# Tethered pipe inspection crawler, 200 to 1000 mm

**Who and why**
- Small drainage survey firms and municipal crews order from our catalogue. They inspect house drains one day and trunk sewers the next, and want to buy one wheeled camera crawler, not two.

**Use**
- Drives in pipes from 200 to 1000 mm bore; crews change it over at the manhole within ten minutes with ordinary keys.
- From 600 to 1000 mm, the camera's axis comes within 50 mm of the pipe's centre.
- Carries up to 1.45 kg of camera and lights, and holds them up without power.
- Looks at any point of the wall: at least 120 degrees to each side, and all round without unwinding, one turn in 15 s or less.
- Pulls 100 N at 0.25 m/s or more; runs at 0.5 m/s or more where the pull is light.
- Steers to stay on the pipe's floor.
- Goes down the manhole on a rope.

**Fits our reel**
- 500 m tether: 120 V DC, 22 ohm loop, earth core, CAN and video pairs.
- Up to 150 W on board.
- Eight-way plug, M16 x 1.5; strain nut, M24 x 1.5.

**Size and mass**
- Camera lowered, it stands in a van bay 650 long, 460 wide and 400 mm high.
- 25 kg at most.

**Environment**
- Sewage, grit and knocks; IP68 at 10 m of water.
- Sewers can hold methane: it will go for Zone 1 assessment.

**Making it**
- 120 a year. A premium product: reliability comes before price.
- We are a small precision machine shop with two fitters. We can't pay for production tooling beyond simple moulds, and our gear cutter makes straight spur teeth only.

**Design reasoning**

**One machine for two sizes of pipe**

The pipe range sets the layout. A machine for a 200 mm pipe must be about 130 mm wide, yet in a 1000 mm pipe its camera has to look from nearly half a metre up.

The simplest answer is a small tractor with larger wheels for big pipes. On 220 mm wheels its axles stand 110 mm up, and my elevator lifts the camera 166 mm above them. In a 1000 mm pipe that leaves the camera about 220 mm below the centre. A longer elevator could make up the difference, but its links would be about 470 mm long on a body of 306 mm.

So I put the small tractor into a cradle on four 220 mm wheels. The cradle holds the tractor's axles 259 mm above the ground and takes its drive from the centre pair. For small pipes the tractor is lifted out and runs on its own 90 mm wheels. Two more of these replace the adapters on the centre axles; they are a loose kit.

In a 600 mm pipe the cradle's axles sit 130 mm below the centre, and in a 1000 mm pipe 357 mm. The difference is 227 mm. With 50 mm allowed at each end, the elevator needs 127 mm; I give it 151.

The first mass budget is 18.3 kg, but adding up the parts with the large wheels on gives about 20.9 kg. I size on 21 kg, or 206 N.

**Pull at the wheels**

Each side has its own motor, so the crawler steers by speed difference and has no steering joints to seal. A 26 mm brushless gear motor gives 1.9 N m at 110 rpm. A 2:1 bevel pair turns this outward to the centre axle: about 3.6 N m at 55 rpm. Spur gears link the tractor's three axles.

One ratio can't give both pull and speed from this motor, so each cradle leg has two trains between shafts 72 mm apart: 16-24-32 teeth for slow and 24-24-24 for fast, all module 1.5. A knob on top moves a dog sleeve between them. In slow gear a side gets 6.5 N m, so the pull is 2 × 6.5 / 0.11 = 118 N at 0.32 m/s. Fast gear doubles the speed and halves the pull.

From there the drive goes 184 mm to each wheel. Gears of 36 mm pitch diameter would need four idlers on the way to each wheel; one 04C chain on two 24-tooth sprockets does it. If one wheel takes the whole side's peak of 7 N m, the chain pulls 7 / 0.0243 = 288 N; an 04C breaks at 3.5 kN or more.

The current limit sets that peak, and with it a total pull of 127 N. A snagged tether pulls at 259 mm height. With the centre of mass estimated at 182 mm ahead of the rear axle, the front lifts at 206 × 182 / 259 = 145 N, so on a level floor the wheels can't tip it over backwards.

Each leg is two 2 mm stainless plates with a 20 mm acetal core, which forms the grease-filled chain room. Acetal grows far more than steel, so the core is located at the top and has 0.9 mm of play at the feet. If one wheel carries half the weight, its 15 mm axle sees 103 N × 46.5 mm = 4.8 N m at the outer bearing, or 14 MPa; the 13 mm hexagon just outside it sees 17.

**Lifting the camera**

A single arm would tip the camera as it rises. A parallelogram keeps it level: two outer links and a central arm of two plates, all 214.5 mm long, with the camera's cable in a duct between the plates. Lowered, the carrier sinks into a recess in the tractor's nose, which keeps the stowed height down.

The payload needs 1.45 × 9.81 × 0.2145 = 3.1 N m, and about 4 with carrier and arm. The drive is rated at 8. A single-start worm turns a 60-tooth wheel sector; its lead angle is 4 degrees, so it holds without a brake at any friction above tan 4° = 0.07; greased bronze on steel has about 0.1. The throated bronze wheel is bought and cut down, since we cut only spur teeth. A tolerance ring slips at 12 N m, which caps what a knock can put on the teeth.

The cost of this layout is a thin parallelogram at the bottom of the travel, where the arm and links are only 9 mm apart. Knocks on a lowered camera would load the links hard, so a step in the body behind the carrier takes head-on ones.

**Looking round**

The camera rotates on a hollow spindle with a slip ring inside, so it never has to unwind. The head pans between the arms of a fork. Both axes use the same 0.18 N m micro gear motor. Through 4:1, rotation gets about 0.6 N m and 30 degrees a second; through 2.5:1, pan gets 0.4 N m and 48. Both axes are nearly balanced, so they mainly work against seal friction, which is still to be measured. Tolerance rings slip at 0.8 and 0.6 N m.

**Water, gas and 500 m of cable**

At the peak of 115 W the tether carries 1.25 A and loses 1.25 × 22 = 27.5 V. The converter accepts 43 to 160 V and makes 24 V. The tether's cores enter through a hollow pivot pin, so the connector swings without bending a loose cable. The earth core has its own post in the body.

Covers close on O-rings. The wheel and drive shafts leave through double-lip seals; the lift shaft and the gear selectors, which turn slowly and seldom, have O-rings. Tractor, camera and light are filled with nitrogen, and a pressure sensor in each shows a leak. The tyres are carbon-filled so that they conduct.

The tractor's body is milled from stainless steel. Aluminium would save about 2 kg, but alone in a small pipe the tractor pulls by its weight.

**Making and opening it**

At 120 a year, I laser-cut the flat parts and turn or mill nearly all the rest. Only the tyres get moulds. Motors, bevel gears, chains, bearings, seals and optics are bought.

On the wheel axles and the gearbox shafts, bearings go onto the shaft first, pressed on by the inner ring or warmed; the outer rings then slide into their seats by hand, so the balls carry no press force. Each leg is built up from its inner cover, and the platform joins the two. The tractor is closed side by side, then the lid goes on with the elevator's drive hanging from it. To change over, the crew drives until the slots in both of the cradle's couplings stand upright, undoes four M5 bolts and lifts the tractor out: the adapters' tongues leave the slots at the top.

**Against the brief**

- Pipes of 200 to 1000 mm: met; in 200 mm the tractor's lower edges clear the wall by about 18 mm.
- Changeover in ten minutes: to be tested; it takes 3 and 4 mm keys.
- Camera near the centre: met, 34 mm above it at 600 and 42 mm below it at 1000.
- 1.45 kg raised: met, 4 N m against 8. Holding without power: met by the lead angle; creep under vibration is to be tested.
- View: met, 135 degrees each way. A turn takes 12 s at the motor's 20 rpm; whether seal friction lets it stay within 15 has to be measured.
- Pull: the drive gives 118 N, but 100 N needs a grip of 100 / 206 = 0.49. To be tested in slime, and with 500 m of tether out; if it slips, 4 kg of ballast brings that to 0.41. Missed by the tractor alone: it weighs about half as much, so 100 N would need a grip of about 1. Its weight would have to double, and its body has no room for that, so I ask the buyer how much pull the small pipes need.
- Speed: met in the cradle, 0.32 and 0.63 m/s. The tractor alone has one gear and runs at 55 rpm × 0.283 m = 0.26 m/s, so it misses the 0.5. It needs drive motors that reach 0.5 / 0.283 × 60 × 2 = 212 rpm and still give 1.9 N m at 110; whether a 26 mm motor can do that, and what current it asks of the drive board, has to be worked out. If one can, the cradle reaches 212 / 4 × 0.691 / 60 = 0.61 m/s in slow gear, and its fast trains and selectors can go.
- Steering: to be tested. A turn on the spot at a grip of 0.6 needs about 20 N m, which is all the drive has. What gentler turns need has to be worked out; if it's too much, the new motors must be stronger too.
- Rope: to be tested. In the cradle it hangs about 35 degrees nose up, so it needs a wider opening than it would end-on. I still have to work out how wide and put it to the buyer; for a narrower manhole the lowering arm's pivot must move forward.
- Reel: met with the 110 rpm motors, 115 W of the 150, the eight-way M16 × 1.5 plug and the M24 × 1.5 thread; to be worked out again for the faster ones.
- Van bay: met, 580 × 412 × 361 mm.
- Mass: met by estimate, 20.9 kg; to be weighed.
- IP68 at 10 m: to be tested. The shaft seals are rated at 1 bar, so there is no reserve: they must give way to a type with a higher rating.
- Sewage, grit and knocks: to be tested. The bare aluminium covers lie on stainless steel and must be anodised first.
- Zone 1: to be assessed; what cuts the power when a room loses its nitrogen isn't in the model yet.
- Price: not costed.

One more weak spot is the leg's core. With 0.5 mm of play at the feet it would push on its screws about 19 K from the temperature at which it was fitted. The 0.9 mm lasts for about 34 K, so a core fitted at 20 °C is free from -14 to 54 °C; beyond that it still pushes. With more play, the screws' heads would no longer cover their holes, so a hotter van calls for washers under them; I ask the buyer how hot it gets.

The model that follows still has the 1 bar shaft seals, the bare covers, the 110 rpm motors and the two-speed legs that they need, and its tractor lacks the extra weight that 100 N in small pipes would take. I won't release it until faster motors and higher-rated seals are chosen, the covers' anodising and the power cut-off are in it, and the buyer has answered on the pull in small pipes, the manhole and the van's heat.

design.py (build123d, millimetres) builds the pieces and their assembly, and ends with product, the parts list, where each made piece names the folder of its shop programs. Its other words: bodies: what moves as one, the first standing still; joins: how the copies of a body hold; joints: a tree, each at 0 in the pose drawn; stops: copies that meet at the end of a range; loops: pins that close a linkage; couples: gears, screws, belts and cables; followers: pushed along until they touch; rolls: how it runs on the floor; cables: drawn only; order: each copy with the way it comes from, and how far; show: about six seconds of the product at work; along: threaded on before the wire is fixed; yearly: how many are made in a year; spec: the ratings, loads, sizes and flows of such a product; drives: what moves each axis; tools: tool points with their payload. Part 1 of 5:

FILE: design.py
"""Tethered pipe inspection crawler: a six-wheel tractor with elevator and pan-and-rotate camera, in its four-wheel cradle.

x runs along the axles to the robot's left, y to its rear, z up.
"""
import math
from contextlib import contextmanager

from build123d import *

X, Y, Z = Vector(1, 0, 0), Vector(0, 1, 0), Vector(0, 0, 1)
SIDES = {"left": 1, "right": -1}


def polar(radius, angle, about=(0, 0)):
    return about[0] + radius * math.cos(math.radians(angle)), about[1] + radius * math.sin(math.radians(angle))


def around(radius, count, start, z):
    return [(*polar(radius, start + 360 * k / count), z) for k in range(count)]


def both(*points):
    """Each point and its twin across the middle plane."""
    return [(side * x, *rest) for x, *rest in points for side in (1, -1)]


# ---------------------------------------------------------------- standard sizes
PITCH = {1.6: 0.35, 2: 0.4, 2.5: 0.45, 3: 0.5, 4: 0.7, 5: 0.8, 6: 1, 8: 1.25}
CLEARANCE = {1.6: 1.8, 2: 2.2, 2.5: 2.7, 3: 3.4, 4: 4.5, 5: 5.5, 6: 6.6}
COUNTERBORE = {1.6: 3.4, 2: 4.2, 2.5: 5, 3: 6, 4: 8}
CAP, BUTTON, SUNK, GRUB = "ISO4762", "ISO7380", "ISO10642", "ISO4026"
HEADS = {  # across, high, key
    CAP: {1.6: (3, 1.6, 1.5), 2: (3.8, 2, 1.5), 2.5: (4.5, 2.5, 2), 3: (5.5, 3, 2.5), 4: (7, 4, 3), 5: (8.5, 5, 4)},
    BUTTON: {3: (5.7, 1.65, 2), 4: (7.6, 2.2, 2.5), 5: (9.5, 2.75, 3)},
    SUNK: {3: (6.72, 1.86, 2), 4: (8.96, 2.48, 2.5), 5: (11.2, 3.1, 3), 6: (13.44, 3.72, 4)},
    GRUB: {3: (3, 0, 1.5)},
}
BEARINGS = {"626": (6, 19, 6), "6700": (10, 15, 4), "6800": (10, 19, 5), "6801": (12, 21, 5), "6803": (17, 26, 5), "6902": (15, 28, 7)}
GROOVES = {1: (1.4, 0.75), 1.5: (2, 1.15)}  # O-ring cord: groove width and depth, 23 to 25 % squeeze
TURNING_DEPTH = 1.28  # where a shaft turns in a ring of 1.5: 13 % squeeze, and greased
CORRUGATION = 0.75  # of a tolerance ring, as fitted
GLAND_H = 10
EDGE = 0.3  # turned edges are broken by this
LEAD_IN = 0.4  # at the mouth of every seat
TIGHT = 0.01  # bearing seats and seal tracks on shafts, ground to k5
PLAY = 0.05  # running and slip fits, off the shaft
LOCATING = 0.02  # spigots that line bearings up, and the elevator's and the idlers' pins, off the shaft
SWIVEL_D, SWIVEL_SEAL = 10, (14, 3)  # journals of the pan axis and the tether's pivot; outside and width of their lip seals
FLOAT = 0.3  # one bearing of each shaft floats in its seat, and takes up the tolerance of the sheets
BACKLASH = 0.06  # off each tooth, times the module

# ---------------------------------------------------------------- cradle: points are (y, z), stations count from the middle plane
WHEEL_R = 110
CHAIN_PITCH, CHAIN_LINKS, SPROCKET_TEETH = 6.35, 82, 24  # ISO 606 04C
CHAIN_ROLLER, CHAIN_W, CHAIN_ROW = 3.3, 7.9, 4.9  # the rows stay apart at the standard's 9.1 over the pins
SPROCKET_R = CHAIN_PITCH / 2 / math.sin(math.pi / SPROCKET_TEETH)
SPROCKET_W, SPROCKET_HOLE = 2.8, 8  # the holes save weight
SPROCKET_HOLES = around(15, 6, 30, CHAIN_ROW + SPROCKET_W / 2)
LEG_LENGTH = (CHAIN_LINKS - SPROCKET_TEETH) / 2 * CHAIN_PITCH
LEG_SLOPE = 30
HALF_BASE, LEG_RISE = polar(LEG_LENGTH, LEG_SLOPE)
STUBS = {"front": (-HALF_BASE, WHEEL_R), "rear": (HALF_BASE, WHEEL_R)}
OUTPUT = (0, WHEEL_R + LEG_RISE)
CHANGE_MODULE, CHANGE_WIDTH, CHANGE_IDLER = 1.5, 6, 24
CHANGE_TEETH = {"slow": (16, 32), "fast": (24, 24)}  # pinion and wheel
COVER_SPAN, COVER_SLANT = 72, 127.5
INPUT = polar(COVER_SPAN, COVER_SLANT, OUTPUT)
IDLER_ALONG = {gear: CHANGE_MODULE * (teeth[1] + CHANGE_IDLER) / 2 for gear, teeth in CHANGE_TEETH.items()}
INPUT_TURN, OUTPUT_TURN = 90, 30  # the coupling's slot stands upright
LEG_X, CORE_T, PLATE_T = 110, 20, 2
CORE_IN, CORE_OUT = LEG_X - CORE_T / 2, LEG_X + CORE_T / 2
LEG_IN, LEG_OUT = CORE_IN - PLATE_T, CORE_OUT + PLATE_T
LEG_END_R, LEG_TOP_R, LOBE_R, CHAIN_ROOM = 38, 33, 5.5, 29.5
LEG_TOP = INPUT[1] + 35
HUB_HALF, CORE_SEAL = 8.5, 2.2  # the sprockets' hubs, from the leg's middle; the O-rings, from the chain room
LEG_SPACERS, CORE_SCREWS = both((HALF_BASE, 154), (140, 77)), [*both((HALF_BASE + 37, WHEEL_R), (72, WHEEL_R)), (-98, 200), (94, 191), (0, 144)]
LEG_SCREWS = LEG_SPACERS + CORE_SCREWS
SPACER_D, SPACER_SPIGOT, COVER_PILOT = 7.5, 6, 3  # the spacers dowel both plates together, and at the top both covers too
CORE_PLAY = {"top": 0.1, "feet": 0.9}  # the core is located beside the selector, and grows from there as it warms
COVER_R, COVER_STUD_R, COVER_SCREW_R = 30, 33, 31
COVER_T, COVER_RAISE, COVER_BLEND, GEAR_POCKET = 14, 3, 2, 6.5
COVER_STUDS, COVER_SCREWS = ([(along, r), (along, -r)] for along, r in ((0, COVER_STUD_R), (COVER_SPAN + 5, COVER_SCREW_R)))
SLEEVE_NUT = (6, 12, 8)  # shank, length and thread
COVER_SEAL = 1.8  # the O-ring, from the gear pocket
END_PAD, END_THREAD = 4.5, 8.2  # on the inner cover: it keeps the end plate's threads blind
GEAR_BACK = CORE_T / 2 + PLATE_T + GEAR_POCKET  # from the leg's middle to the cover bearings
DOGS, DOG_W, DOG_SLOT, DOG_H, DOG_TIP = 6, 2.5, 6, 2.5, 7.3
SLEEVE_L, SLEEVE_R, SHIFT = 14, 12, 2.5  # the sleeve is free of both pinions at mid-stroke
VEE_R, VEE_SLOPE, SHIFTER = 9, 25, (4, 10, 2)  # the floor of the sleeve's groove; thread, length and nose of the plunger that runs in it
LOST_MOTION = 2.3  # then the groove's wall takes the sleeve along: 2.7 of the 5 mm throw, and the dogs are 2.2 deep
SHIFTER_FACE, SHIFTER_BALL = SLEEVE_R + 0.2, VEE_R + SHIFTER[2] / 2 / math.cos(math.radians(VEE_SLOPE)) + 0.08  # once the sleeve is home, it runs free of the nose
PINION_BORE = 12.5  # passes freely over the 12 mm journals
DRIVE_HEX, SLEEVE_HEX = 13, DOG_TIP + DOG_H - 0.2
COUPLING_D, COUPLING_X, TONGUE_W, TONGUE_X, COUPLING_PIN_X = 34, (60.5, 80), 14, 72, 76.2
TONGUE_PLAY, TONGUE_LEAD = 0.8, 3.5  # the cone and the slot's flares find each other from this far aside
ADAPTER_TIP = TONGUE_X + 0.3 - TONGUE_PLAY
CAP_D, CAP_T, CAP_SPIGOT, CAP_SEAL, CAP_SCREWS = 50, 3, 25, 23, around(20, 4, 45, 0)  # each O-ring lies outside its ring of sealing screws
STUB_BOSS_D, STUB_BOSS_T, STUB_SPIGOT, STUB_SEAL, STUB_SCREWS = 56, 4, 32, 25.5, around(22.5, 6, 0, 0)
KNOB_L, KNOB_W, KNOB_H, DETENT_R = 36, 11, 9, 10
SELECTOR_D, SELECTOR_NECK, SELECTOR_SEAL, SELECTOR_SHOULDER = 12, 8, 26.5, 29  # from the input shaft
SELECTOR_PIN = (SELECTOR_NECK / 2 + 1.5, SELECTOR_SHOULDER + 1.6)  # it keeps the spindle in and stops it both ways
GEAR_MARKS = [(INPUT[0] + y, LEG_TOP, CORE_T / 2 + x) for x, y in both((7.5, 10), (7.5, -10), (7.5, -7))]  # one dot for slow, two for fast

HUB_X, HUB_SEAT, HUB_FLOOR, DISC_X, DISC_T, FLANGE_X, FLANGE_T = 129, 134, 148, 161.5, 2.5, 168.5, 3
DISC_D, FLANGE_D, CENTRE_D, CENTRE_BORE = 150, 100, 63, 40
FLANGE_SCREWS, CENTRE_SCREWS = around(37, 6, 30, 0), around(25.75, 3, 0, 0)
TYRE_IN, TYRE_PARTING, TYRE_SHOULDER, TYRE_OUT = 151, 171, 181, 206
TYRE_RIBS, RIB_DEPTH, RIM_R, TYRE_HOLLOW = 38, 10, 75, (67, 94)

PLATFORM_T, PLATFORM_Y, TONGUE_HALF, WING_Y = 3, (-165, 70), 32, (-68, 34)
PLATFORM_HALF = LEG_IN - COVER_T - END_PAD - PLATFORM_T
BRACE_Y, BRACE_FOOT, RIB_X, RIB_H = -4, 178, 7, 21
END_PLATE_SCREWS, BRACE_TABS = [(-25, 211), (14, 214), (-14, 186), (6, 186)], [(191, 199), (209, 217)]
END_PLATE_PINS = [(-21, 198), (19, 200)]  # reamed after welding, they set the couplings in line with the tractor's axles

# ---------------------------------------------------------------- tractor: from the middle of its centre axle
BODY_HALF, BODY_Y, BODY_Z, SIDE_T, LID_T = 39, (-134, 172), (-32, 30), 3, 4
SIDE_X, LID_TOP = BODY_HALF + SIDE_T, BODY_Z[1] + LID_T
PLATFORM_Z = INPUT[1] + BODY_Z[0]
RECESS_HALF, RECESS_Y, RECESS_FLOOR, RECESS_MOUTH, CHEEK_TOP = 24, -97, -9, 2, 28.5
NOSE_POCKET = (25, -120, -91, -12)  # half width, front, rear and roof; it saves weight
BAY_HALF, BAY_Y, BAY_FLOOR, BAY_R, POST_TOP = 26.5, (-88, 166), -28.5, 8.5, -23
GEAR_FLOOR, SPUR_X, GEAR_ROOM, GEAR_ROOM_END = 32.5, 33, 19.5, 158
WALL_HOLLOWS = [*[(*span, up * 6, up * GEAR_ROOM) for span in ((-90, -13), (34, 111)) for up in (1, -1)], (137, GEAR_ROOM_END, -GEAR_ROOM, GEAR_ROOM)]
AXLE_TEETH, IDLER_TEETH, SPUR_WIDTH, AXLE_GEAR_HEX = 28, {"front": 25, "rear": 32}, 5, 11  # module 1
IDLERS = {end: [way * ((AXLE_TEETH + IDLER_TEETH[end]) / 2 + k * IDLER_TEETH[end]) for k in range(3)] for end, way in (("front", -1), ("rear", 1))}
AXLES = {"front": IDLERS["front"][0] + IDLERS["front"][2], "centre": 0, "rear": IDLERS["rear"][0] + IDLERS["rear"][2]}
SIDE_SCREWS = [(y, z) for y in (-122, -80, -26, 40, 92, 160) for z in (25.5, -25.5)]
LID_SCREWS = both(*[(34.5, y) for y in (-90, -16, 22, 60, 104, 138, 167)])
CRADLE_BOLTS = both((31.5, -12), (31.5, 66))
BOSS_D, BOSS_T, BOSS_SPIGOT, BOSS_SEAL, BOSS_SCREWS = 50, 3, 25, 23, around(20, 4, 45, 0)
WHEEL_SEAT, WHEEL_FLOOR, WHEEL_HEX = 51, 57, 10
SMALL_R, SMALL_HUB_R, SMALL_X, SMALL_PARTING, SMALL_GROOVES = 45, 28, (46, 63), 52, 28
BEVEL_TEETH, BEVEL_FACE, BEVEL_HUB = (15, 30), 5.5, 12.4  # module 1
BEVEL_PIN = 2.8  # the wheel's cross pin, from the apex
MOTOR_X, MOTOR_D, MOTOR_L, MOTOR_PLATE_Y, MOTOR_SCREWS = 13.2, 26, 76, (23, 29), around(10, 4, 45, 0)
MOTOR_PLATE_SCREWS = [(sum(MOTOR_PLATE_Y) / 2, z) for z in (13.5, -13.5)]
MOTOR_PLATE_T, PINION_PLATE_T, PINION_PLATE_SCREWS = MOTOR_PLATE_Y[1] - MOTOR_PLATE_Y[0], 6, both((12, 14), (12, -14))
BOARD_SIZE, BOARD_Y, BOARD_T, BOARD_POSTS = (50, 68), -52, 1.6, both((12, -73), (12, -27))
BOARD_Z = (POST_TOP + 5, POST_TOP + 5 + BOARD_T + 20)
GAP_PAD, GAP_PAD_T = (-12, 12, -56, -41), 1.8  # its x and y under the drive board's two bridges, and its thickness when pressed
SONDE_X, SONDE_H = -21.5, 12  # on the lid, where no metal screens it
SONDE_SCREWS, SONDE_LEAD = [(SONDE_X, 12), (SONDE_X, 60)], (SONDE_X, 22)
CONVERTER, CONVERTER_SIZE, PLINTH_TOP = (12.5, 134.7), (22.9, 58.4, 12.7), -25.5  # an eighth brick
CONVERTER_SCREWS = [(CONVERTER[0], CONVERTER[1] + way * 25.4) for way in (1, -1)]
EARTH_POST, EARTH_POST_R, LOCK_WASHER_T, LUG_T = (-12.25, 143, -20), 4, 0.5, 0.8  # midway between wall and plinth
VALVE = (21.5, 52)
LOWERING_PIVOT, LOWERING_ANGLE, LOWERING_L, LOWERING_R, LOWERING_X = (-54, 42.5), 7, 268, 10, (41, 44)  # the bars pass 2 inside the centre tyres
CROSS_PLATE, CROSS_PLATE_V, BUMPER_RING = (239, 265), 1.5, 96
BRACKET_SCREWS, BRACKET_Y, BRACKET_IN, PIVOT_IN = [(34.5, -70), (34.5, -36)], (-74.5, -29), 30.5, 33.5
LOWERING_OPEN = 150  # the tractor alone hangs from its rope at about this angle, in the cradle at about 125
TETHER_PIVOT, TETHER_D, TETHER_SWING, TETHER_EAR, TETHER_FLANGE = 200, 26, 90, (10.5, 20.5), 4
TETHER_PIN, TETHER_PIN_X, TETHER_PIN_SCREWS = (12, 7), (3.5, 23), around(9.5, 2, 90, 0)  # outside and bore; the cores run through the right pin
TETHER_SEALS, TETHER_BUSH_L, TETHER_WAY = (12, 19), 4, (-sum(TETHER_EAR) / 2, BODY_Y[1], 0)
SHELL_HALF = TETHER_EAR[0] - 0.2
SHELL_Z, SHELL_FLATS, SHELL_THREAD = (-19, 32), 14, (24, 1.5, 20)  # from the pivot; the tether's strain nut goes on this thread
TETHER_SCREWS = both((31, 10), (31, -10))
TETHER_STOP = (TETHER_PIVOT - TETHER_D / 2 - 3, TETHER_D / 2 + 3)  # one pin ends the swing both ways

# ---------------------------------------------------------------- elevator: a parallelogram
LINK_L, LIFT_ANGLE, LIFT_TRAVEL = 214.5, 38, 151
LINK_FOOT, ARM_OFFSET = (85, 45), (41, 11)
ARM_FOOT = (LINK_FOOT[0] + ARM_OFFSET[0], LINK_FOOT[1] + ARM_OFFSET[1])
LINK_HEAD, ARM_HEAD = (polar(LINK_L, 180 - LIFT_ANGLE, foot) for foot in (LINK_FOOT, ARM_FOOT))
LINK_T, LINK_X, ARM_X, CHEEK_X, TOWER_HALF = 3, 29, 11, (14.5, 20.5), 10.5
LINK_PIN_D, LINK_JOURNAL, LINK_SHOULDER, LINK_SPACER_D, LUG_RELIEF = 8, 5.99, LINK_X - 0.2, 10.5, 1.5
DUCT_SLANT, DUCT_H, DUCT_SPAN, DUCT_SCREWS, DUCT_COVER_SCREWS = 3, 12.5, (31, 168), (37, 136), both((7.25, 52), (7.25, 156))
ARM_TIE, DUCT_DROP, ARM_HEEL = (185, -1), -1, 20  # the heel, behind the lift shaft, is the upper stop
LIFT_SHAFT_D, LIFT_SQUARE, LIFT_SEAL_X, LIFT_BUSH_D = 12, 9, 7.5, 18
SECTOR_TEETH, SECTOR_SPAN, SECTOR_W, SECTOR_BORE, WORM_D = 60, (-18, 54), 8, 16, 14  # module 1
WORM_LEAD, WORM_Z = math.pi, ARM_FOOT[1] - (SECTOR_TEETH + WORM_D) / 2
SECTOR_DOWN = -90 - LIFT_ANGLE  # the gap that the worm is in, from the arm
WORM_HUB, WORM_NECK, WORM_SET_SCREW = 109, 112.8, 115.5
WORM_THREAD = (-7, 9)  # from under the lift shaft
WORM_BLOCK_Y, WORM_BLOCK_Z, WORM_BORE, LIFT_FLANGE_T, BEARING_PLATE_T = (111, 151.5), 7, 17, 6, 2
LIFT_FLANGE_D = 18.5  # the sector's teeth pass over it
WORM_BEARING = WORM_BLOCK_Y[1] - BEARINGS["626"][2]
WORM_BLOCK_SCREWS, HOUSING_SCREWS = both((12.5, 122), (12.5, 138)), both((12.5, 98))
LIFT_MOTOR_L, LIFT_MOTOR_SCREWS, LIFT_FLANGE_SCREWS, BEARING_PLATE_SCREWS = 58, around(5, 2, 0, 0), around(12, 2, 0, 0), around(12.5, 2, 0, 0)
HOUSING_Y, HOUSING_BASE, SECTOR_SLOT, LEAD_Y, LEAD_SHELF = (78, 170), 8, (9.4, 61), 161, ARM_FOOT[1]
SECTOR_ROOMS = [(SECTOR_SLOT[1], -7), (34, 4), (27, 12.3)]  # length, and roof above the lift shaft
PROBE_D, PROBES = 3.5, {"Arm sensor": (7.5, 11.5), "Sector switch": (-7.5, 6)}  # Hall probes under the lift shaft: x and length
ARM_MAGNET, END_MAGNET, END_MAGNET_R, PROBE_WAY = (4, 12), (2, 2), 18, (3, 2.5)  # diameters and lengths; width and depth of the leads' groove
END_MAGNET_BEYOND = 7.5  # degrees past each stop, as the sector switch trips before a magnet is over it

# ---------------------------------------------------------------- carrier and camera: x across, y up, z ahead of the carrier's face
CARRIER_LINK, CARRIER_HALF, CARRIER_Y, CARRIER_DEPTH = (20, -6), 23.5, (-24, 38), 32
CARRIER_ARM = (CARRIER_LINK[0] + ARM_OFFSET[1], CARRIER_LINK[1] - ARM_OFFSET[0])
CAMERA_AT = (LINK_HEAD[0] + CARRIER_LINK[1], LINK_HEAD[1] - CARRIER_LINK[0])
LOWEST = RECESS_FLOOR - CARRIER_Y[0] + CARRIER_LINK[0] - LINK_FOOT[1]  # the carrier lies on the body
LIFT_RANGE = [math.degrees(math.asin(rise / LINK_L)) - LIFT_ANGLE for rise in (LOWEST, LOWEST + LIFT_TRAVEL)]
BUTTRESS_Y = LINK_FOOT[0] - math.sqrt(LINK_L ** 2 - LOWEST ** 2) + CARRIER_LINK[1] + CARRIER_DEPTH + 0.3  # a step behind the lowered carrier
BUTTRESS_H = 3.5
CARRIER_WAY_Z, CARRIER_GLAND_Y, RELEASE_AT, RACK_HOLE = -22, 27, (-11, -9), (18.3, CARRIER_Y[0] + 4, -26)
SOCKET_FACE, SOCKET_SCREWS = 14.5, around(13.2, 6, 30, 0)
KEYS, KEY_L = [polar(12.3, a) for a in (0, 120)], 16
KEY_OUT = 10.5  # the keys enter so far from home, the collar's thread 7, the contacts 4.5
PLUG_T, PLUG_NECK, PLUG_THREAD, PLUG_END = 3.5, 14.5, (22, 1), 29.5  # flange, neck and thread are one piece
PLUG_SEAL_R = PLUG_THREAD[0] / 2 - 0.7  # the thread's relief holds the O-ring
COLLAR_D, COLLAR_Z, COLLAR_FLUTES, COLLAR_THREAD, COLLAR_PILOT = 44, (1, 21), 10, (36, 1.5), 7.5
BACK_Z = COLLAR_Z[1] + 1
BACK_ROOMS = [(26, BACK_Z + 4.3), (23.5, BACK_Z + 2.5)]  # round the plug's boss, for the rotate motor: radius and floor
FLUTE_L, SPANNER_HOLES = 15, around(COLLAR_D / 2, 3, -54, 18.8)
BARREL_R, BARREL_Z, BAND_R, BAND_Z, BAND_GROOVES = 35, (38, 76), 36.5, (42, 69), 12
GROOVE_W, GROOVE_DEPTH, GROOVE_END, PURGE_SCREW = 9.4, 1.2, 65, (33.5, 0, 41)
BARREL_BORE, BACK_SEAL, ROLL_BEARINGS, FORK_CUP, CUP_DEPTH = 54, 29, (39, 58), 50, 4.5
BACK_SCREWS, BRIDGE_POSTS, BRIDGE_SCREWS, BRIDGE_Z = around(32, 6, 30, 0), around(23, 3, 30, 0), around(23, 4, 45, 0), (48, 52)
FINE_MODULE, FINE_WIDTH, PINION_TEETH, ROLL_TEETH, PAN_TEETH = 0.5, 3, 16, 64, 40
ROLL_MOTOR_Y, PAN_MOTOR_Z = FINE_MODULE * (PINION_TEETH + ROLL_TEETH) / 2, -FINE_MODULE * (PINION_TEETH + PAN_TEETH) / 2
ROLL_GEAR_Z, ROLL_MOTOR_Z, SPINDLE_Z, SPINDLE_SCREWS = 53.8, 50.5, (36.5, 71), around(28, 4, 45, 0)
ROLL_CLUTCH, PAN_CLUTCH = (17, 50.3, 6), (9, 8.6, 3)  # tolerance rings: diameter, start and width; they slip at 0.8 and 0.6 N m
CAPSULE_D, CAPSULE_Z, CAPSULE_STUB = 12, (38.5, 54.5), 5  # the slip ring, inside the spindle
CAMERA_VALVE, GAS_WAY_Z = (-31, 0, 44.5), ROLL_BEARINGS[1] - 0.7
MICRO_L, MICRO_TAGS, MICRO_SCREWS, CAMERA_BOARD_Z = 24, 1.7, around(4.5, 2, 0, 0), BRIDGE_Z[0] - 12
FORK_R, FORK_TIP, FORK_GAP, FORK_SLOT, FORK_FLAT, PAN_Z, PAN_RANGE = 33, 126, 19, 77.5, 27, 108.5, 135
PAN_STOP_R, PAN_STOP = 12.3, PAN_RANGE + 3  # a pin in the left arm, in a groove of the head
WIRE_WAY, WIRE_WAY_D = (22.5, 4.5), 3.2
TRUNNION_D, SIDE_DISC_D, SIDE_DISC_T, SIDE_DISC_SCREWS = 20, 36, 4.5, around(15, 2, 0, 0)
TRUNNION_SEALS, TRUNNION_BORE, PAN_MAGNET = (20, 25.2), 7, (5, 6)
BUMPER_SCREWS = [(22.5, 7.5), (22.5, -7.5)]
HEAD_R, HEAD_HALF, HEAD_SPLIT, HEAD_FACE = 29, 18.5, 12, 21.5
HEAD_POCKET, HEAD_FLOOR = (30, 28.5), -19  # its round corners clear the pan gear's teeth
PAN_BUSH_D, PAN_BUSH_X, PAN_BUSH_FLANGE = 16, (12.3, HEAD_HALF + 0.2), (18, 1)  # the flange is sunk so deep
PAN_END_PLAY = 0.1  # between each bush's rim and its trunnion
HEAD_RECESS = (14, 27)  # width, and its floor below the axis
HEAD_SCREWS, HEAD_BOARD_Z, HEAD_BOARD_SCREWS = around(23, 2, 90, 0), 15, [(-10.5, 6, 0), (10.5, -6, 0)]
PAN_MOTOR_X, PAN_HUB_X, PAN_GEAR_X, PAN_BRACKET_SCREWS, SADDLE_FOOT = 10.9, 8.1, 11.8, [(6, 9.3), (6, -9.3)], HEAD_FLOOR + 2.2
LED_R, LED_SPREAD, LASER_X = 14.3, 33, 12.5
HEAD_LEDS = [polar(LED_R, middle + k * LED_SPREAD) for middle in (90, 270) for k in (-1, 0, 1)]

# ---------------------------------------------------------------- auxiliary light: from the carrier's top, z ahead of the light's face
LIGHT_AHEAD, LIGHT_R, LAMPS = 9, 13.5, [(21, 18), (0, 30.5), (-21, 18)]
LIGHT_Z = (-8, -39, -68, -84)  # behind bezel, body, rear housing and rear camera
LAMP_FLOOR, BEZEL_SCREW, LIGHT_WAY, REAR_CAMERA = -17, (0, 13), (0, 21.5), (0, 22)
BEZEL_TIES, TIE_Z, LIGHT_PLUG_D = both((14.5, 30)), -34, 6  # two more screws hold the bezel from behind
REAR_RING, REAR_RING_DEPTH, REAR_WINDOW_R, REAR_WAY = (8.3, 13.5), 4.6, 14.3, (0, REAR_CAMERA[1] - 9.4)  # the rear camera's own LEDs
LIGHT_SCREWS, LIGHT_REAR_SCREWS, LAMP_BOARD_SCREWS = both((8, -27)), both((24, 14)), both((7.5, 12))
LIGHT_VALVE_Z = -50


# ================================================================ sketching and drilling
def outline(*corners):
    """A face through corners (x, y) or (x, y, radius)."""
    points, runs = [Vector(*c[:2]) for c in corners], []
    for k, (point, corner) in enumerate(zip(points, corners)):
        back, on = (points[k - 1] - point).normalized(), (points[(k + 1) % len(points)] - point).normalized()
        radius, half = corner[2] if len(corner) > 2 else 0, math.radians(back.get_angle(on)) / 2
        leg = radius / math.tan(half)
        runs.append([point + back * leg, point + (back + on).normalized() * (radius / math.sin(half) - radius), point + on * leg] if radius else [point])
    edges = [Edge.make_three_point_arc(*run) for run in runs if len(run) == 3]
    edges += [Edge.make_line(a[-1], b[0]) for a, b in zip(runs, runs[1:] + runs[:1]) if (a[-1] - b[0]).length > 1e-6]
    face = Face(Wire(edges))
    return face if face.normal_at().Z > 0 else -face


def section(*corners, edge=EDGE):
    """Half the section of a turned piece: corners (r, z) or (r, z, radius). Square outer corners are broken."""
    area = sum(a[0] * b[1] - a[1] * b[0] for a, b in zip(corners, corners[1:] + corners[:1]))
    points, broken = [Vector(*c[:2]) for c in corners], []
    for k, (point, corner) in enumerate(zip(points, corners)):
        back, on = points[k - 1] - point, points[(k + 1) % len(points)] - point
        square = len(corner) == 2 and point.X > 0 and abs(back.dot(on)) < 1e-6 and on.cross(back).Z * area > 0
        if edge and square and min(back.length, on.length) > 2.5 * edge:
            broken += [tuple(point + way.normalized() * edge)[:2] for way in (back, on)]
        else:
            broken.append(corner)
    return Plane.XZ * outline(*broken)


def ring_groove(radius, z, cord, turning=False):
    """Corners of an O-ring groove about z, in a shaft of that radius."""
    width, depth = GROOVES[cord][0], TURNING_DEPTH if turning else GROOVES[cord][1]
    return (radius, z - width / 2, 0), (radius - depth, z - width / 2), (radius - depth, z + width / 2), (radius, z + width / 2, 0)


def hexagon(flats):
    return outline(*[polar(flats / math.sqrt(3), 60 * k) for k in range(6)])


def oblong(x0, x1, y0, y1, radius=0):
    return outline((x0, y0, radius), (x1, y0, radius), (x1, y1, radius), (x0, y1, radius))


def circle(radius, at=(0, 0)):
    return Pos(*at) * Face(Wire.make_circle(radius))


def annulus(inner, outer, at=(0, 0)):
    return (circle(outer, at) - circle(inner, at)).faces()[0]


def hull(centres, radius):
    """The belt round equal circles, counter-clockwise."""
    points, edges = [Vector(*c) for c in centres], []
    outs = [(b - a).normalized().cross(Z) * radius for a, b in zip(points, points[1:] + points[:1])]
    for k, (a, b) in enumerate(zip(points, points[1:] + points[:1])):
        edges += [Edge.make_tangent_arc(a + outs[k - 1], Z.cross(outs[k - 1]), a + outs[k]), Edge.make_line(a + outs[k], b + outs[k])]
    return Face(Wire(edges))


def arc_slot(radius, middle, spread, r):
    """A round-ended slot along an arc, so many degrees each side of its middle."""
    ends = (middle - spread, middle + spread)
    arcs = [Edge.make_three_point_arc(*[polar(radius + way * r, a) for a in (ends[0], middle, ends[1])]) for way in (1, -1)]
    arcs += [Edge.make_three_point_arc(polar(radius + r, a), polar(r, a + way * 90, polar(radius, a)), polar(radius - r, a)) for a, way in zip(ends, (-1, 1))]
    face = Face(Wire(arcs))
    return face if face.normal_at().Z > 0 else -face


def blended(faces, radius):
    """The faces as one, with its inside corners rounded."""
    whole = faces[0].fuse(*faces[1:]).clean().faces()[0]
    face = Face(whole.outer_wire().offset_2d(radius).offset_2d(-radius)).clean()
    return face if face.normal_at().Z > 0 else -face


def grown(face, distance):
    face = Face(face.outer_wire().offset_2d(distance))
    return face if face.normal_at().Z > 0 else -face


def seats(points, way):
    return [Plane(Vector(*point), z_dir=way).location for point in points]


def at_z(points, z):
    return [(p[0], p[1], z) for p in points]


def sink(points, way, *corners):
    """Cuts a round hole of that half section at each point of a face that looks along way."""
    tool = Solid.revolve(section(*corners, edge=0), 360, Axis.Z)
    add([place * tool for place in seats(points, way)], mode=Mode.SUBTRACT)


def drill(points, way, d, depth, pointed=False):
    sink(points, way, (0, 0), (d / 2, 0), (d / 2, -depth), (0, -depth - pointed * d / 2 * math.tan(math.radians(20))))


def seat(points, way, d, depth):
    """A bored or reamed hole with its lead-in."""
    sink(points, way, (0, 0), (d / 2 + LEAD_IN, 0), (d / 2, -LEAD_IN), (d / 2, -depth), (0, -depth))


def tap(points, way, m, depth):
    """A blind thread; the tap drill goes two pitches further."""
    core, end = (m - PITCH[m]) / 2, depth + 2 * PITCH[m]
    sink(points, way, (0, 0), (m / 2, 0), (m / 2, -depth), (core, -depth), (core, -end), (0, -end - core * math.tan(math.radians(20))))


def countersink(points, way, m, depth):
    head, hole = HEADS[SUNK][m][0] / 2, CLEARANCE[m] / 2
    sink(points, way, (0, 0), (head, 0), (hole, hole - head), (hole, -depth), (0, -depth))


def counterbore(points, way, m, depth, above):
    """The points are where the heads bear; the hole runs depth below them, the counterbore above."""
    head, hole = COUNTERBORE[m] / 2, CLEARANCE[m] / 2
    sink(points, way, (0, above), (head, above), (head, 0), (hole, 0), (hole, -depth), (0, -depth))


def port(points, way, d, depth):
    """A way for wires or a screw, with the seat of a 7 x 1 O-ring round its mouth."""
    sink(points, way, (0, 0), (4.5, 0), (4.5, -GROOVES[1][1]), (d / 2, -GROOVES[1][1]), (d / 2, -depth), (0, -depth))


def pocket(face, depth):
    """Cuts from the face downwards."""
    extrude(face, depth, dir=-Z, mode=Mode.SUBTRACT)


def seal_groove(plane, line, cord):
    """The groove of a face seal; line(grow) is its middle line, grown sideways."""
    width, depth = GROOVES[cord]
    pocket(plane * (line(width / 2) - line(-width / 2)).faces()[0], depth)


def round_groove(plane, radius, cord):
    seal_groove(plane, lambda grow: circle(radius + grow), cord)


def flank(teeth, module, steps=3):
    """(radius, angle from the tooth's middle) up one involute flank, 20 degrees."""
    pitch, involute = teeth * module / 2, lambda angle: math.tan(angle) - angle
    base, root, tip = pitch * math.cos(math.radians(20)), pitch - 1.25 * module, pitch + module
    half = module * (math.pi / 2 - BACKLASH) / 2 / pitch + involute(math.radians(20))
    radii = [max(base, root) + (tip - max(base, root)) * k / (steps - 1) for k in range(steps)]
    points = [(r, math.degrees(half - involute(math.acos(min(base / r, 1))))) for r in radii]
    return [(root, points[0][1])] * (root < base) + points


def toothed(teeth, module):
    """The outline of a spur gear, one tooth on +x."""
    side, edges = flank(teeth, module), []
    for middle in (360 * k / teeth for k in range(teeth)):
        up, down = ([polar(r, middle + way * a) for r, a in side] for way in (-1, 1))
        for points in (up, down):
            edges += [Edge.make_three_point_arc(*points[-3:])] + [Edge.make_line(*points[:2])] * (len(points) > 3)
        edges.append(Edge.make_three_point_arc(up[-1], polar(side[-1][0], middle), down[-1]))
        edges.append(Edge.make_three_point_arc(down[0], polar(side[0][0], middle + 180 / teeth), polar(side[0][0], middle + 360 / teeth - side[0][1])))
    face = Face(Wire(edges))
    return face if face.normal_at().Z > 0 else -face


def level(z):
    return Plane.XY.offset(z)


def flats(across, z0, z1, sides=(1, -1), reach=40):
    """Mills flats that look along x, so far from the axis."""
    for side in sides:
        extrude(level(z0) * oblong(side * across, side * reach, -reach, reach), z1 - z0, mode=Mode.SUBTRACT)


def hexed(across, z0, z1):
    """Mills a hexagon on a round shaft."""
    extrude(level(z0) * (circle(across) - hexagon(across - PLAY)).faces()[0], z1 - z0, mode=Mode.SUBTRACT)


# ================================================================ cradle
def on_leg(point):
    """A point of a gear cover, on the leg's plate."""
    return polar(point[1], COVER_SLANT + 90, polar(point[0], COVER_SLANT, OUTPUT))


def leg_end(stub, start, end, before, after):
    """Corners that take the outline clockwise round a stub axle, with the straight runs before and after."""
    quarter = (start - end) / 4
    corners = [(*polar(LEG_END_R / math.cos(math.radians(quarter)), angle, stub), LEG_END_R) for angle in (start - quarter, end + quarter)]
    return (*polar(before, start + 90, polar(LEG_END_R, start, stub)), 60), *corners, (*polar(after, end - 90, polar(LEG_END_R, end, stub)), 60)


def leg_outline():
    frame = outline(*leg_end(STUBS["front"], 295, 120, 65, 45), (-88, 208, 25), (INPUT[0] - LEG_TOP_R, 232, 40), (INPUT[0] - LEG_TOP_R, 277, 30),
                    (INPUT[0] - 14, LEG_TOP, 4), (INPUT[0] + 15, LEG_TOP, 4), (25, 227, 40), *leg_end(STUBS["rear"], 64, -115, 57, 65), (0, 146))
    return blended([frame, *[circle(LOBE_R, p) for p in LEG_SCREWS + [on_leg(p) for p in COVER_STUDS + COVER_SCREWS]]], 8)


def spacer_places():
    return LEG_SPACERS + [on_leg(p) for p in COVER_SCREWS]


def leg_plate(gear, spigot, screws):
    with BuildPart() as plate:
        extrude(leg_outline(), PLATE_T)
        drill(at_z(CORE_SCREWS, PLATE_T), Z, 4 + 2 * CORE_PLAY["feet"], PLATE_T)
        drill(at_z(spacer_places(), PLATE_T), Z, SPACER_SPIGOT, PLATE_T)  # H7, in one jig with the bearings' bores
        drill(at_z([INPUT], PLATE_T), Z, 26, PLATE_T)
        drill(at_z([OUTPUT], PLATE_T), Z, 22, PLATE_T)
        drill(at_z([on_leg((IDLER_ALONG[gear], 0))], PLATE_T), Z, 8, PLATE_T)  # the idler's pin
        drill(at_z(STUBS.values(), PLATE_T), Z, spigot, PLATE_T)
        drill([(y + p[0], z + p[1], PLATE_T) for y, z in STUBS.values() for p in screws], Z, 3, PLATE_T)  # four turns hold 1.8 kN; the spigot takes the wheel's load
    return plate.part


def make_inner_plate():
    return leg_plate("slow", CAP_SPIGOT, CAP_SCREWS)


def make_outer_plate():
    return leg_plate("fast", STUB_SPIGOT, STUB_SCREWS)


def chain_room():
    return blended([*[hull([OUTPUT, stub], CHAIN_ROOM) for stub in STUBS.values()], hull([OUTPUT, INPUT], 15), outline((-130, 93), (0, 156), (130, 93), OUTPUT)], 6)


def core_seal(grow=0):
    return grown(chain_room(), CORE_SEAL + grow)


def make_leg_core():
    width, depth = GROOVES[1.5]
    with BuildPart() as core:
        extrude(leg_outline(), CORE_T)
        pocket(level(CORE_T) * chain_room(), CORE_T)  # packed with grease
        groove = (core_seal(width / 2) - core_seal(-width / 2)).faces()[0]
        pocket([level(top) * groove for top in (CORE_T, depth)], depth)  # the plates slide on these O-rings as the core warms
        drill(at_z(CORE_SCREWS, CORE_T), Z, 4, CORE_T)
        drill(at_z(LEG_SPACERS, CORE_T), Z, SPACER_D + 2 * CORE_PLAY["feet"], CORE_T)
        drill(at_z([on_leg(p) for p in COVER_SCREWS], CORE_T), Z, SPACER_D + 2 * CORE_PLAY["top"], CORE_T)
        seat([(INPUT[0], LEG_TOP, CORE_T / 2)], Y, SELECTOR_D, 25)
        tap([(INPUT[0] + DETENT_R, LEG_TOP, CORE_T / 2)], Y, 4, 10)
        drill(GEAR_MARKS, Y, 1.5, 0.5, pointed=True)
        drill([(INPUT[0] - SELECTOR_PIN[0], INPUT[1] + SELECTOR_PIN[1], CORE_T)], Z, 3, CORE_T)
    return core.part


def spacer(spigot):  # between the plates; z = 0 is the leg's middle
    half, r, fit = CORE_T / 2, SPACER_D / 2, (SPACER_SPIGOT - LOCATING) / 2
    end = half + spigot
    with BuildPart() as pillar:
        revolve(section((2, -end, 0), (fit, -end), (fit, -half), (r, -half, 0), (r, half, 0), (fit, half), (fit, end), (2, end, 0)), Axis.Z)
    return pillar.part


def make_leg_spacer():
    return spacer(PLATE_T - 0.2)


def make_cover_spacer():
    return spacer(PLATE_T + COVER_PILOT)


def cover_outline():
    ends = [circle(COVER_R, (along, 0)) for along in (0, COVER_SPAN)]
    return blended([oblong(0, COVER_SPAN, -27, 27), *ends, *[circle(LOBE_R, p) for p in COVER_STUDS + COVER_SCREWS]], 6)


def gear_pocket():
    return blended([circle(26.1), hull([(0, 0), (COVER_SPAN, 0)], 22)], 6)


def cover_seal(grow=0):
    return grown(gear_pocket(), COVER_SEAL + grow)


def gear_cover():
    """The plain cover: origin on the output shaft, x towards the input, z away from the leg."""
    rim, hole = HEADS[SUNK][4][0] / 2, SLEEVE_NUT[0] / 2 + 0.1
    with BuildPart() as cover:
        extrude(cover_outline(), COVER_T)
        chamfer(cover.edges().group_by(Axis.Z)[-1], 0.6)
        extrude(gear_pocket(), GEAR_POCKET, mode=Mode.SUBTRACT)
        seal_groove(level(GROOVES[1.5][1]), cover_seal, 1.5)
        seat(at_z(COVER_SCREWS, 0), -Z, SPACER_SPIGOT, COVER_PILOT + 1)  # H7
        countersink(at_z(COVER_SCREWS, COVER_T), Z, 4, COVER_T)
        sink(at_z(COVER_STUDS, COVER_T), Z, (0, 0), (rim, 0), (hole, hole - rim), (hole, -COVER_T), (0, -COVER_T))
    return cover.part


def cover_seats(gear, deep):
    seat(at_z([(0, 0), (COVER_SPAN, 0)], GEAR_POCKET), -Z, 21, deep)  # 6801, H7
    drill(at_z([(0, 0), (COVER_SPAN, 0)], GEAR_POCKET), -Z, 17, deep + 0.3)
    seat([(IDLER_ALONG[gear], 0, GEAR_POCKET)], -Z, 8, 5)


def make_outer_cover():
    raised = level(COVER_T) * blended([circle(19), oblong(0, COVER_SPAN, -10, 10), circle(15, (COVER_SPAN, 0))], 8.2)
    with BuildPart() as cover:
        add(gear_cover())
        extrude(raised, COVER_RAISE)
        fillet([edge for edge in cover.edges() if raised.distance_to(edge @ 0.5) < 1e-3], COVER_BLEND)
        chamfer(cover.edges().group_by(Axis.Z)[-1], 0.6)
        cover_seats("fast", 5 + FLOAT)
    return cover.part


def make_right_inner_cover():
    with BuildPart() as cover:
        add(gear_cover())
        extrude(level(COVER_T) * circle(14, (COVER_SPAN, 0)), COVER_RAISE)
        cover_seats("slow", 5)
        seat([(COVER_SPAN, 0, COVER_T + COVER_RAISE)], Z, 19, 4.2)  # lip seal
        drill([(COVER_SPAN, 0, COVER_T)], Z, 17, 3)
        screws, pins = ([tuple(Vector(y - OUTPUT[0], z - OUTPUT[1]).rotate(Axis.Z, -COVER_SLANT))[:2] for y, z in points] for points in (END_PLATE_SCREWS, END_PLATE_PINS))
        extrude(level(COVER_T) * hull(sorted(screws + pins, key=lambda p: math.atan2(p[1], p[0])), 5), END_PAD, dir=Z)
        tap(at_z(screws, COVER_T + END_PAD), Z, 5, END_THREAD)
        drill(at_z(pins, COVER_T + END_PAD), Z, 4, 5.7)
    return cover.part


def make_left_inner_cover():
    with BuildPart() as cover:
        add(make_right_inner_cover())
        mirror(about=Plane.XZ, mode=Mode.REPLACE)
    return cover.part


def make_input_shaft():
    start, end = TONGUE_X + 0.6, LEG_X + GEAR_BACK + 4.8
    inner, outer, fit, run = LEG_X - GEAR_BACK, LEG_X + GEAR_BACK, (12 + TIGHT) / 2, (PINION_BORE - PLAY) / 2
    near, far = LEG_X - SLEEVE_HEX, LEG_X + SLEEVE_HEX
    with BuildPart() as shaft:
        revolve(section((0, start), (fit, start), (fit, inner), (run, inner), (run, near), (7.4, near), (7.4, far), (run, far),
                        (run, outer), (fit, outer), (fit, end), (0, end)), Axis.Z)
        hexed(DRIVE_HEX, near, far)
        drill([(7, 0, COUPLING_PIN_X)], X, 3, 14)
    return shaft.part


def make_coupling():
    r, half = COUPLING_D / 2, TONGUE_W / 2
    flare = [(r + 1, half + TONGUE_LEAD + 2), (r - TONGUE_LEAD - 3, half), (TONGUE_LEAD + 3 - r, half), (-r - 1, half + TONGUE_LEAD + 2)]
    with BuildPart() as coupling:
        revolve(section((6, COUPLING_X[0]), (r - 1, COUPLING_X[0]), (r, COUPLING_X[0] + 1), (r, COUPLING_X[1]), (6, COUPLING_X[1])), Axis.Z)
        pocket(level(TONGUE_X + 0.3) * outline(*flare, *[(x, -y) for x, y in reversed(flare)]), 15)
        drill([(r, 0, COUPLING_PIN_X)], X, 3, COUPLING_D)
    return coupling.part


def make_axle_adapter():
    tip = ADAPTER_TIP
    with BuildPart() as adapter:
        revolve(section((0, WHEEL_SEAT), (13, WHEEL_SEAT), (15, WHEEL_SEAT + 2), (15, tip - TONGUE_LEAD), (15 - TONGUE_LEAD, tip), (0, tip)), Axis.Z)
        for side in (1, -1):
            pocket(level(tip) * oblong(-20, 20, side * (TONGUE_W - TONGUE_PLAY) / 2, side * 20), tip - COUPLING_X[0] + TONGUE_PLAY)
        extrude(level(WHEEL_SEAT) * hexagon(WHEEL_HEX), 6.5, mode=Mode.SUBTRACT)
        drill([(0, 0, WHEEL_SEAT)], -Z, WHEEL_HEX, 8, pointed=True)  # room for the broach's chips
        countersink([(0, 0, tip)], Z, 5, tip - WHEEL_SEAT)  # screwed to the axle in place of the wheel lock
    return adapter.part

def change_pinion(gear):  # runs free on the input shaft until the sleeve takes its dogs
    tip, teeth = GEAR_BACK - DOG_TIP, CHANGE_TEETH[gear][0]
    dog = (oblong(0, 12, -DOG_W / 2, DOG_W / 2) & (circle(9.75) - circle(7.75))).faces()[0]
    with BuildPart() as pinion:
        extrude(level(0.3) * toothed(teeth, CHANGE_MODULE), CHANGE_WIDTH)
        revolve(section((0, 0), (7.3, 0), (7.3, 0.3), (9.75, 0.3), (9.75, tip - DOG_H), (0, tip - DOG_H), edge=0), Axis.Z)
        extrude([level(tip - DOG_H) * Rot(0, 0, 360 * k / DOGS) * dog for k in range(DOGS)], DOG_H, dir=Z)
        seat([(0, 0, 0)], -Z, PINION_BORE, tip)
    return pinion.part


def make_slow_pinion():
    return change_pinion("slow")


def make_fast_pinion():
    return change_pinion("fast")


def change_wheel(gear):
    with BuildPart() as wheel:
        extrude(level(0.3) * toothed(CHANGE_TEETH[gear][1], CHANGE_MODULE), CHANGE_WIDTH)
        revolve(section((0, 0.3), (9.5, 0.3), (9.5, GEAR_BACK - HUB_HALF), (0, GEAR_BACK - HUB_HALF)), Axis.Z)
        extrude(hexagon(DRIVE_HEX), GEAR_BACK, mode=Mode.SUBTRACT)
    return wheel.part


def make_slow_wheel():
    return change_wheel("slow")


def make_fast_wheel():
    return change_wheel("fast")


def idler(teeth, module, width, bore):
    with BuildPart() as gear:
        extrude(toothed(teeth, module), width)
        seat([(0, 0, width)], Z, bore, width)
    return gear.part


def make_change_idler():
    return idler(CHANGE_IDLER, CHANGE_MODULE, CHANGE_WIDTH, 10)


def make_dog_sleeve():  # the groove's walls draw it out of gear by the hand's force; if the new dogs butt, the plunger rides up the floor, and then presses it home
    half, deep, r = SLEEVE_L / 2, SLEEVE_L / 2 + SHIFT - DOG_TIP + 0.15, SLEEVE_R
    slot, wall = oblong(-r - 1, r + 1, -DOG_SLOT / 2, DOG_SLOT / 2), LOST_MOTION + SHIFTER[2] / 2
    foot, top = (VEE_R + z * math.tan(math.radians(VEE_SLOPE)) for z in (0.3, wall))
    with BuildPart() as sleeve:
        revolve(section((0, -half), (r, -half), (r, -wall, 0), (top, -wall), (foot, -0.3), (VEE_R - 0.1, -0.3), (VEE_R - 0.1, 0.3), (foot, 0.3),
                        (top, wall), (r, wall, 0), (r, half), (0, half)), Axis.Z)
        extrude(level(-half) * hexagon(DRIVE_HEX), SLEEVE_L, mode=Mode.SUBTRACT)
        for k in range(DOGS // 2):
            pocket([level(top) * Rot(0, 0, 360 * k / DOGS) * slot for top in (half, deep - half)], deep)
    return sleeve.part


def make_output_shaft():
    end, fit = GEAR_BACK + 4.8, (12 + TIGHT) / 2
    with BuildPart() as shaft:
        revolve(section((0, -end), (fit, -end), (fit, -GEAR_BACK), (7.4, -GEAR_BACK), (7.4, GEAR_BACK), (fit, GEAR_BACK), (fit, end), (0, end)), Axis.Z)
        hexed(DRIVE_HEX, -GEAR_BACK, GEAR_BACK)
    return shaft.part


def make_sprocket():  # ISO 606 04C; z = 0 is the leg's middle
    tip, seat_r = SPROCKET_R + 1.6, CHAIN_ROLLER / 2 + 0.1
    low, high = CHAIN_ROW - SPROCKET_W / 2, CHAIN_ROW + SPROCKET_W / 2
    flare = polar(seat_r, 115, (SPROCKET_R, 0))
    mouth = polar(4, 25, flare)
    gap = Face(Wire([Edge.make_three_point_arc(flare, (SPROCKET_R - seat_r, 0), (flare[0], -flare[1])),
                     *Wire.make_polygon([(flare[0], -flare[1]), (mouth[0], -mouth[1]), mouth, flare], close=False).edges()]))
    with BuildPart() as sprocket:
        revolve(section((0, 0), (9.5, 0), (9.5, low), (tip, low), (tip, high), (9.5, high), (9.5, HUB_HALF), (0, HUB_HALF)), Axis.Z)
        for_each_roller = [Rot(0, 0, 360 * k / SPROCKET_TEETH) * gap for k in range(SPROCKET_TEETH)]
        extrude(for_each_roller, CORE_T, dir=Z, mode=Mode.SUBTRACT)
        extrude(hexagon(DRIVE_HEX), CORE_T, mode=Mode.SUBTRACT)
        drill(SPROCKET_HOLES, Z, SPROCKET_HOLE, SPROCKET_W)
    return sprocket.part


def make_axle_spacer():
    with BuildPart() as spacer:
        revolve(section((7.5, 0), (9.5, 0), (9.5, HUB_HALF), (7.5, HUB_HALF)), Axis.Z)
    return spacer.part


def make_abutment_washer():  # its step bears on the inner ring alone
    thick = CORE_T / 2 - HUB_HALF
    with BuildPart() as washer:
        revolve(section((6.05, 0), (7.3, 0), (7.3, 0.5), (9.5, 0.5), (9.5, thick), (6.05, thick), edge=0), Axis.Z)
    return washer.part


def make_stub_axle():
    start, end, inner, outer = CORE_IN - 4.8, HUB_FLOOR - 0.3, (12 + TIGHT) / 2, (15 + TIGHT) / 2
    near, far = LEG_X - HUB_HALF, LEG_X + HUB_HALF
    with BuildPart() as axle:
        revolve(section((0, start), (inner, start), (inner, near), (7.4, near), (7.4, far), (9.5, far), (9.5, CORE_OUT + 1), (outer, CORE_OUT + 1),
                        (outer, HUB_SEAT), (7.4, HUB_SEAT), (7.4, end), (0, end)), Axis.Z)
        hexed(DRIVE_HEX, near, far)
        hexed(DRIVE_HEX, HUB_SEAT, end)
        tap([(0, 0, end)], Z, 6, 13)
    return axle.part


def make_bearing_cap():
    spigot, floor = (CAP_SPIGOT - LOCATING) / 2, 5 + FLOAT - PLATE_T
    with BuildPart() as cap:
        revolve(section((0, floor + 0.3), (8.5, floor + 0.3), (8.5, floor), (10.5, floor), (10.5, -PLATE_T), (spigot, -PLATE_T), (spigot, 0), (CAP_D / 2, 0),
                        (CAP_D / 2, CAP_T, 1), (16, CAP_T), (14, CAP_T + 2), (0, CAP_T + 2)), Axis.Z)
        round_groove(level(GROOVES[1][1]), CAP_SEAL, 1)
        drill(at_z(CAP_SCREWS, CAP_T), Z, CLEARANCE[3], CAP_T)
    return cap.part


def make_stub_boss():
    spigot, nose = (STUB_SPIGOT - LOCATING) / 2, HUB_SEAT - 0.5 - LEG_OUT
    with BuildPart() as boss:
        revolve(section((14, -PLATE_T), (spigot, -PLATE_T), (spigot, 0), (STUB_BOSS_D / 2, 0), (STUB_BOSS_D / 2, STUB_BOSS_T, 1), (16.5, STUB_BOSS_T),
                        (16.5, nose), (12, nose), (12, nose - 4.2), (11, nose - 4.2), (11, 6), (14, 6)), Axis.Z)
        round_groove(level(GROOVES[1][1]), STUB_SEAL, 1)
        countersink(at_z(STUB_SCREWS, STUB_BOSS_T), Z, 3, STUB_BOSS_T)
    return boss.part


def make_selector_spindle():  # z from the input shaft
    r, top, neck = (SELECTOR_D - PLAY) / 2, LEG_TOP - INPUT[1] + 0.2, (SELECTOR_NECK - PLAY) / 2
    with BuildPart() as spindle:
        revolve(section((0, SHIFTER_FACE), (r, SHIFTER_FACE), *ring_groove(r, SELECTOR_SEAL, 1.5, turning=True), (r, top), (3.5, top), (3.5, top + 2.8),
                        (0, top + 2.8)), Axis.Z)
        cam = outline((r + 1, -neck), (r + 1, neck), (-neck, neck, neck), (-neck, -neck, neck))  # each flat meets the pin at one end of the half turn
        pocket(level(top) * (circle(r + 0.5) - cam).faces()[0], top - SELECTOR_SHOULDER)
        flats(2.5, top, top + 3)
        tap([(0, 0, top + 2.8)], Z, 3, 6)
        tap([(-SHIFT, 0, SHIFTER_FACE)], -Z, SHIFTER[0], SHIFTER[1] + 1.1)
    return spindle.part


def make_selector_knob():  # its pointer lies to the rear in slow gear
    half, end = KNOB_W / 2, KNOB_L / 2
    with BuildPart() as knob:
        extrude(outline((half, -end + 3, 2), (half, 8, 10), (0, end + 1, 0.8), (-half, 8, 10), (-half, -end + 3, 2), (-3, -end, 2), (3, -end, 2)), KNOB_H)
        chamfer(knob.edges().group_by(Axis.Z)[-1], 0.6)
        extrude(oblong(-2.53, 2.53, -4.2, 4.2, 1.6), 3, mode=Mode.SUBTRACT)
        countersink([(0, 0, KNOB_H)], Z, 3, KNOB_H)
        sink([(0, DETENT_R, 0), (0, -DETENT_R, 0)], -Z, (0, 0), (1.1, 0), (0, -1.1))  # slow and fast
    return knob.part


def make_platform():
    half, (front, rear), (wing_front, wing_rear) = PLATFORM_HALF + PLATFORM_T - 0.5, PLATFORM_Y, WING_Y
    right = [(TONGUE_HALF, front, 3), (TONGUE_HALF, wing_front - 12, 10), (42, wing_front, 10), (half, -34, 5), (half, wing_rear - 8, 5), (42, wing_rear, 10),
             (TONGUE_HALF, wing_rear + 12, 10), (TONGUE_HALF, rear, 3)]
    with BuildPart() as platform:
        extrude(outline(*right, *[(-x, y, r) for x, y, r in reversed(right)]), PLATFORM_T)
        drill([(x, y + INPUT[0], PLATFORM_T) for x, y in CRADLE_BOLTS], Z, CLEARANCE[5], PLATFORM_T)
    return platform.part


def make_brace():  # y from the platform's underside
    foot, half, slot = BRACE_FOOT - PLATFORM_Z + PLATFORM_T, PLATFORM_HALF, PLATFORM_T / 2 + 0.1
    right = [(half, 0), (half, foot), (half - 9, foot, 6), (half - 24, -RIB_H, 12)]
    with BuildPart() as brace:
        extrude(outline(*right, *[(-c[0], *c[1:]) for c in reversed(right)]), PLATFORM_T)
        top = PLATFORM_Z - PLATFORM_T
        extrude([oblong(side * half, side * (half + PLATFORM_T - 0.5), low - top, high - top) for side in (1, -1) for low, high in BRACE_TABS], PLATFORM_T)
        for x in (RIB_X, -RIB_X):
            extrude(oblong(x - slot, x + slot, -RIB_H / 2, 0), PLATFORM_T, mode=Mode.SUBTRACT)  # the lower edge, which is in tension, stays whole
    return brace.part


def make_platform_rib():
    front, rear, slot = PLATFORM_Y[0] + 25, PLATFORM_Y[1] - 8, PLATFORM_T / 2 + 0.1
    with BuildPart() as rib:
        extrude(outline((front, 0), (front, -4, 2), (BRACE_Y - 45, -RIB_H, 30), (BRACE_Y + 20, -RIB_H, 30), (rear, -4, 2), (rear, 0)), PLATFORM_T)
        extrude(oblong(BRACE_Y - slot, BRACE_Y + slot, -RIB_H, -RIB_H / 2), PLATFORM_T, mode=Mode.SUBTRACT)
    return rib.part


def make_end_plate():
    top, slot = PLATFORM_Z - PLATFORM_T, PLATFORM_T / 2 + 0.1
    with BuildPart() as plate:
        extrude(outline((-31, top), (-31, 204, 8), (-21, BRACE_FOOT - 1, 7), (24, BRACE_FOOT - 1, 7), (24, top)), PLATFORM_T)
        extrude([oblong(BRACE_Y - slot, BRACE_Y + slot, low - 0.1, high + 0.1) for low, high in BRACE_TABS], PLATFORM_T, mode=Mode.SUBTRACT)
        drill(at_z(END_PLATE_SCREWS, PLATFORM_T), Z, CLEARANCE[5], PLATFORM_T)
        drill(at_z(END_PLATE_PINS, PLATFORM_T), Z, 4, PLATFORM_T)
    return plate.part


def make_wheel_hub():
    bore = CENTRE_BORE / 2
    with BuildPart() as hub:
        revolve(section((0, HUB_SEAT), (25.5, HUB_SEAT), (25.5, HUB_X), (29, HUB_X), (29, 147), (40, 155), (40, DISC_X - 1), (33.5, DISC_X - 1), (33.5, DISC_X),
                        (bore + 1.5 - PLAY / 2, DISC_X),
                        (bore + 1.5 - PLAY / 2, DISC_X + 1.5), (bore, DISC_X + 1.5), (bore, HUB_FLOOR + 2), (bore - 2, HUB_FLOOR), (0, HUB_FLOOR)), Axis.Z)
        extrude(level(HUB_SEAT) * hexagon(DRIVE_HEX), HUB_FLOOR - HUB_SEAT, mode=Mode.SUBTRACT)
        extrude(level(HUB_SEAT) * (circle(25.5) - circle(11)).faces()[0], HUB_FLOOR - HUB_SEAT - 4, mode=Mode.SUBTRACT)
        tap(at_z(CENTRE_SCREWS, DISC_X), Z, 4, 10)
    return hub.part


def drive_lugs(grow):
    return blended([circle(CENTRE_D / 2 + 1 + grow), *[circle(5.5 + grow, p[:2]) for p in FLANGE_SCREWS]], 3.2 - grow)


def make_wheel_disc():
    bore, back, face = CENTRE_BORE / 2, DISC_X + DISC_T, FLANGE_X + FLANGE_T
    with BuildPart() as disc:
        revolve(section((bore + 1.5, DISC_X), (DISC_D / 2, DISC_X), (DISC_D / 2, back), (CENTRE_D / 2 - 0.1, back), (CENTRE_D / 2 - 0.1, face),
                        (bore, face), (bore, DISC_X + 1.7), (bore + 1.5, DISC_X + 1.7)), Axis.Z)
        extrude(level(back) * (drive_lugs(0) - circle(bore + 1)).faces()[0], FLANGE_X - back)  # they drive the tyre and limit its squeeze
        drill(at_z(FLANGE_SCREWS, FLANGE_X), Z, 5, FLANGE_X - DISC_X)
        counterbore(at_z(CENTRE_SCREWS, face - 4.5), Z, 4, 7, 4.5)
    return disc.part


def make_wheel_flange():
    with BuildPart() as flange:
        extrude(level(FLANGE_X) * circle(FLANGE_D / 2), FLANGE_T)
        drill([(0, 0, FLANGE_X + FLANGE_T)], Z, CENTRE_D, FLANGE_T)
        drill(at_z(FLANGE_SCREWS, FLANGE_X + FLANGE_T), Z, CLEARANCE[5], FLANGE_T)
    return flange.part


def make_hub_washer():
    with BuildPart() as washer:
        revolve(section((0, 0), (12, 0), (12, 3), (11, 4), (0, 4)), Axis.Z)
        countersink([(0, 0, 4)], Z, 6, 4)
    return washer.part
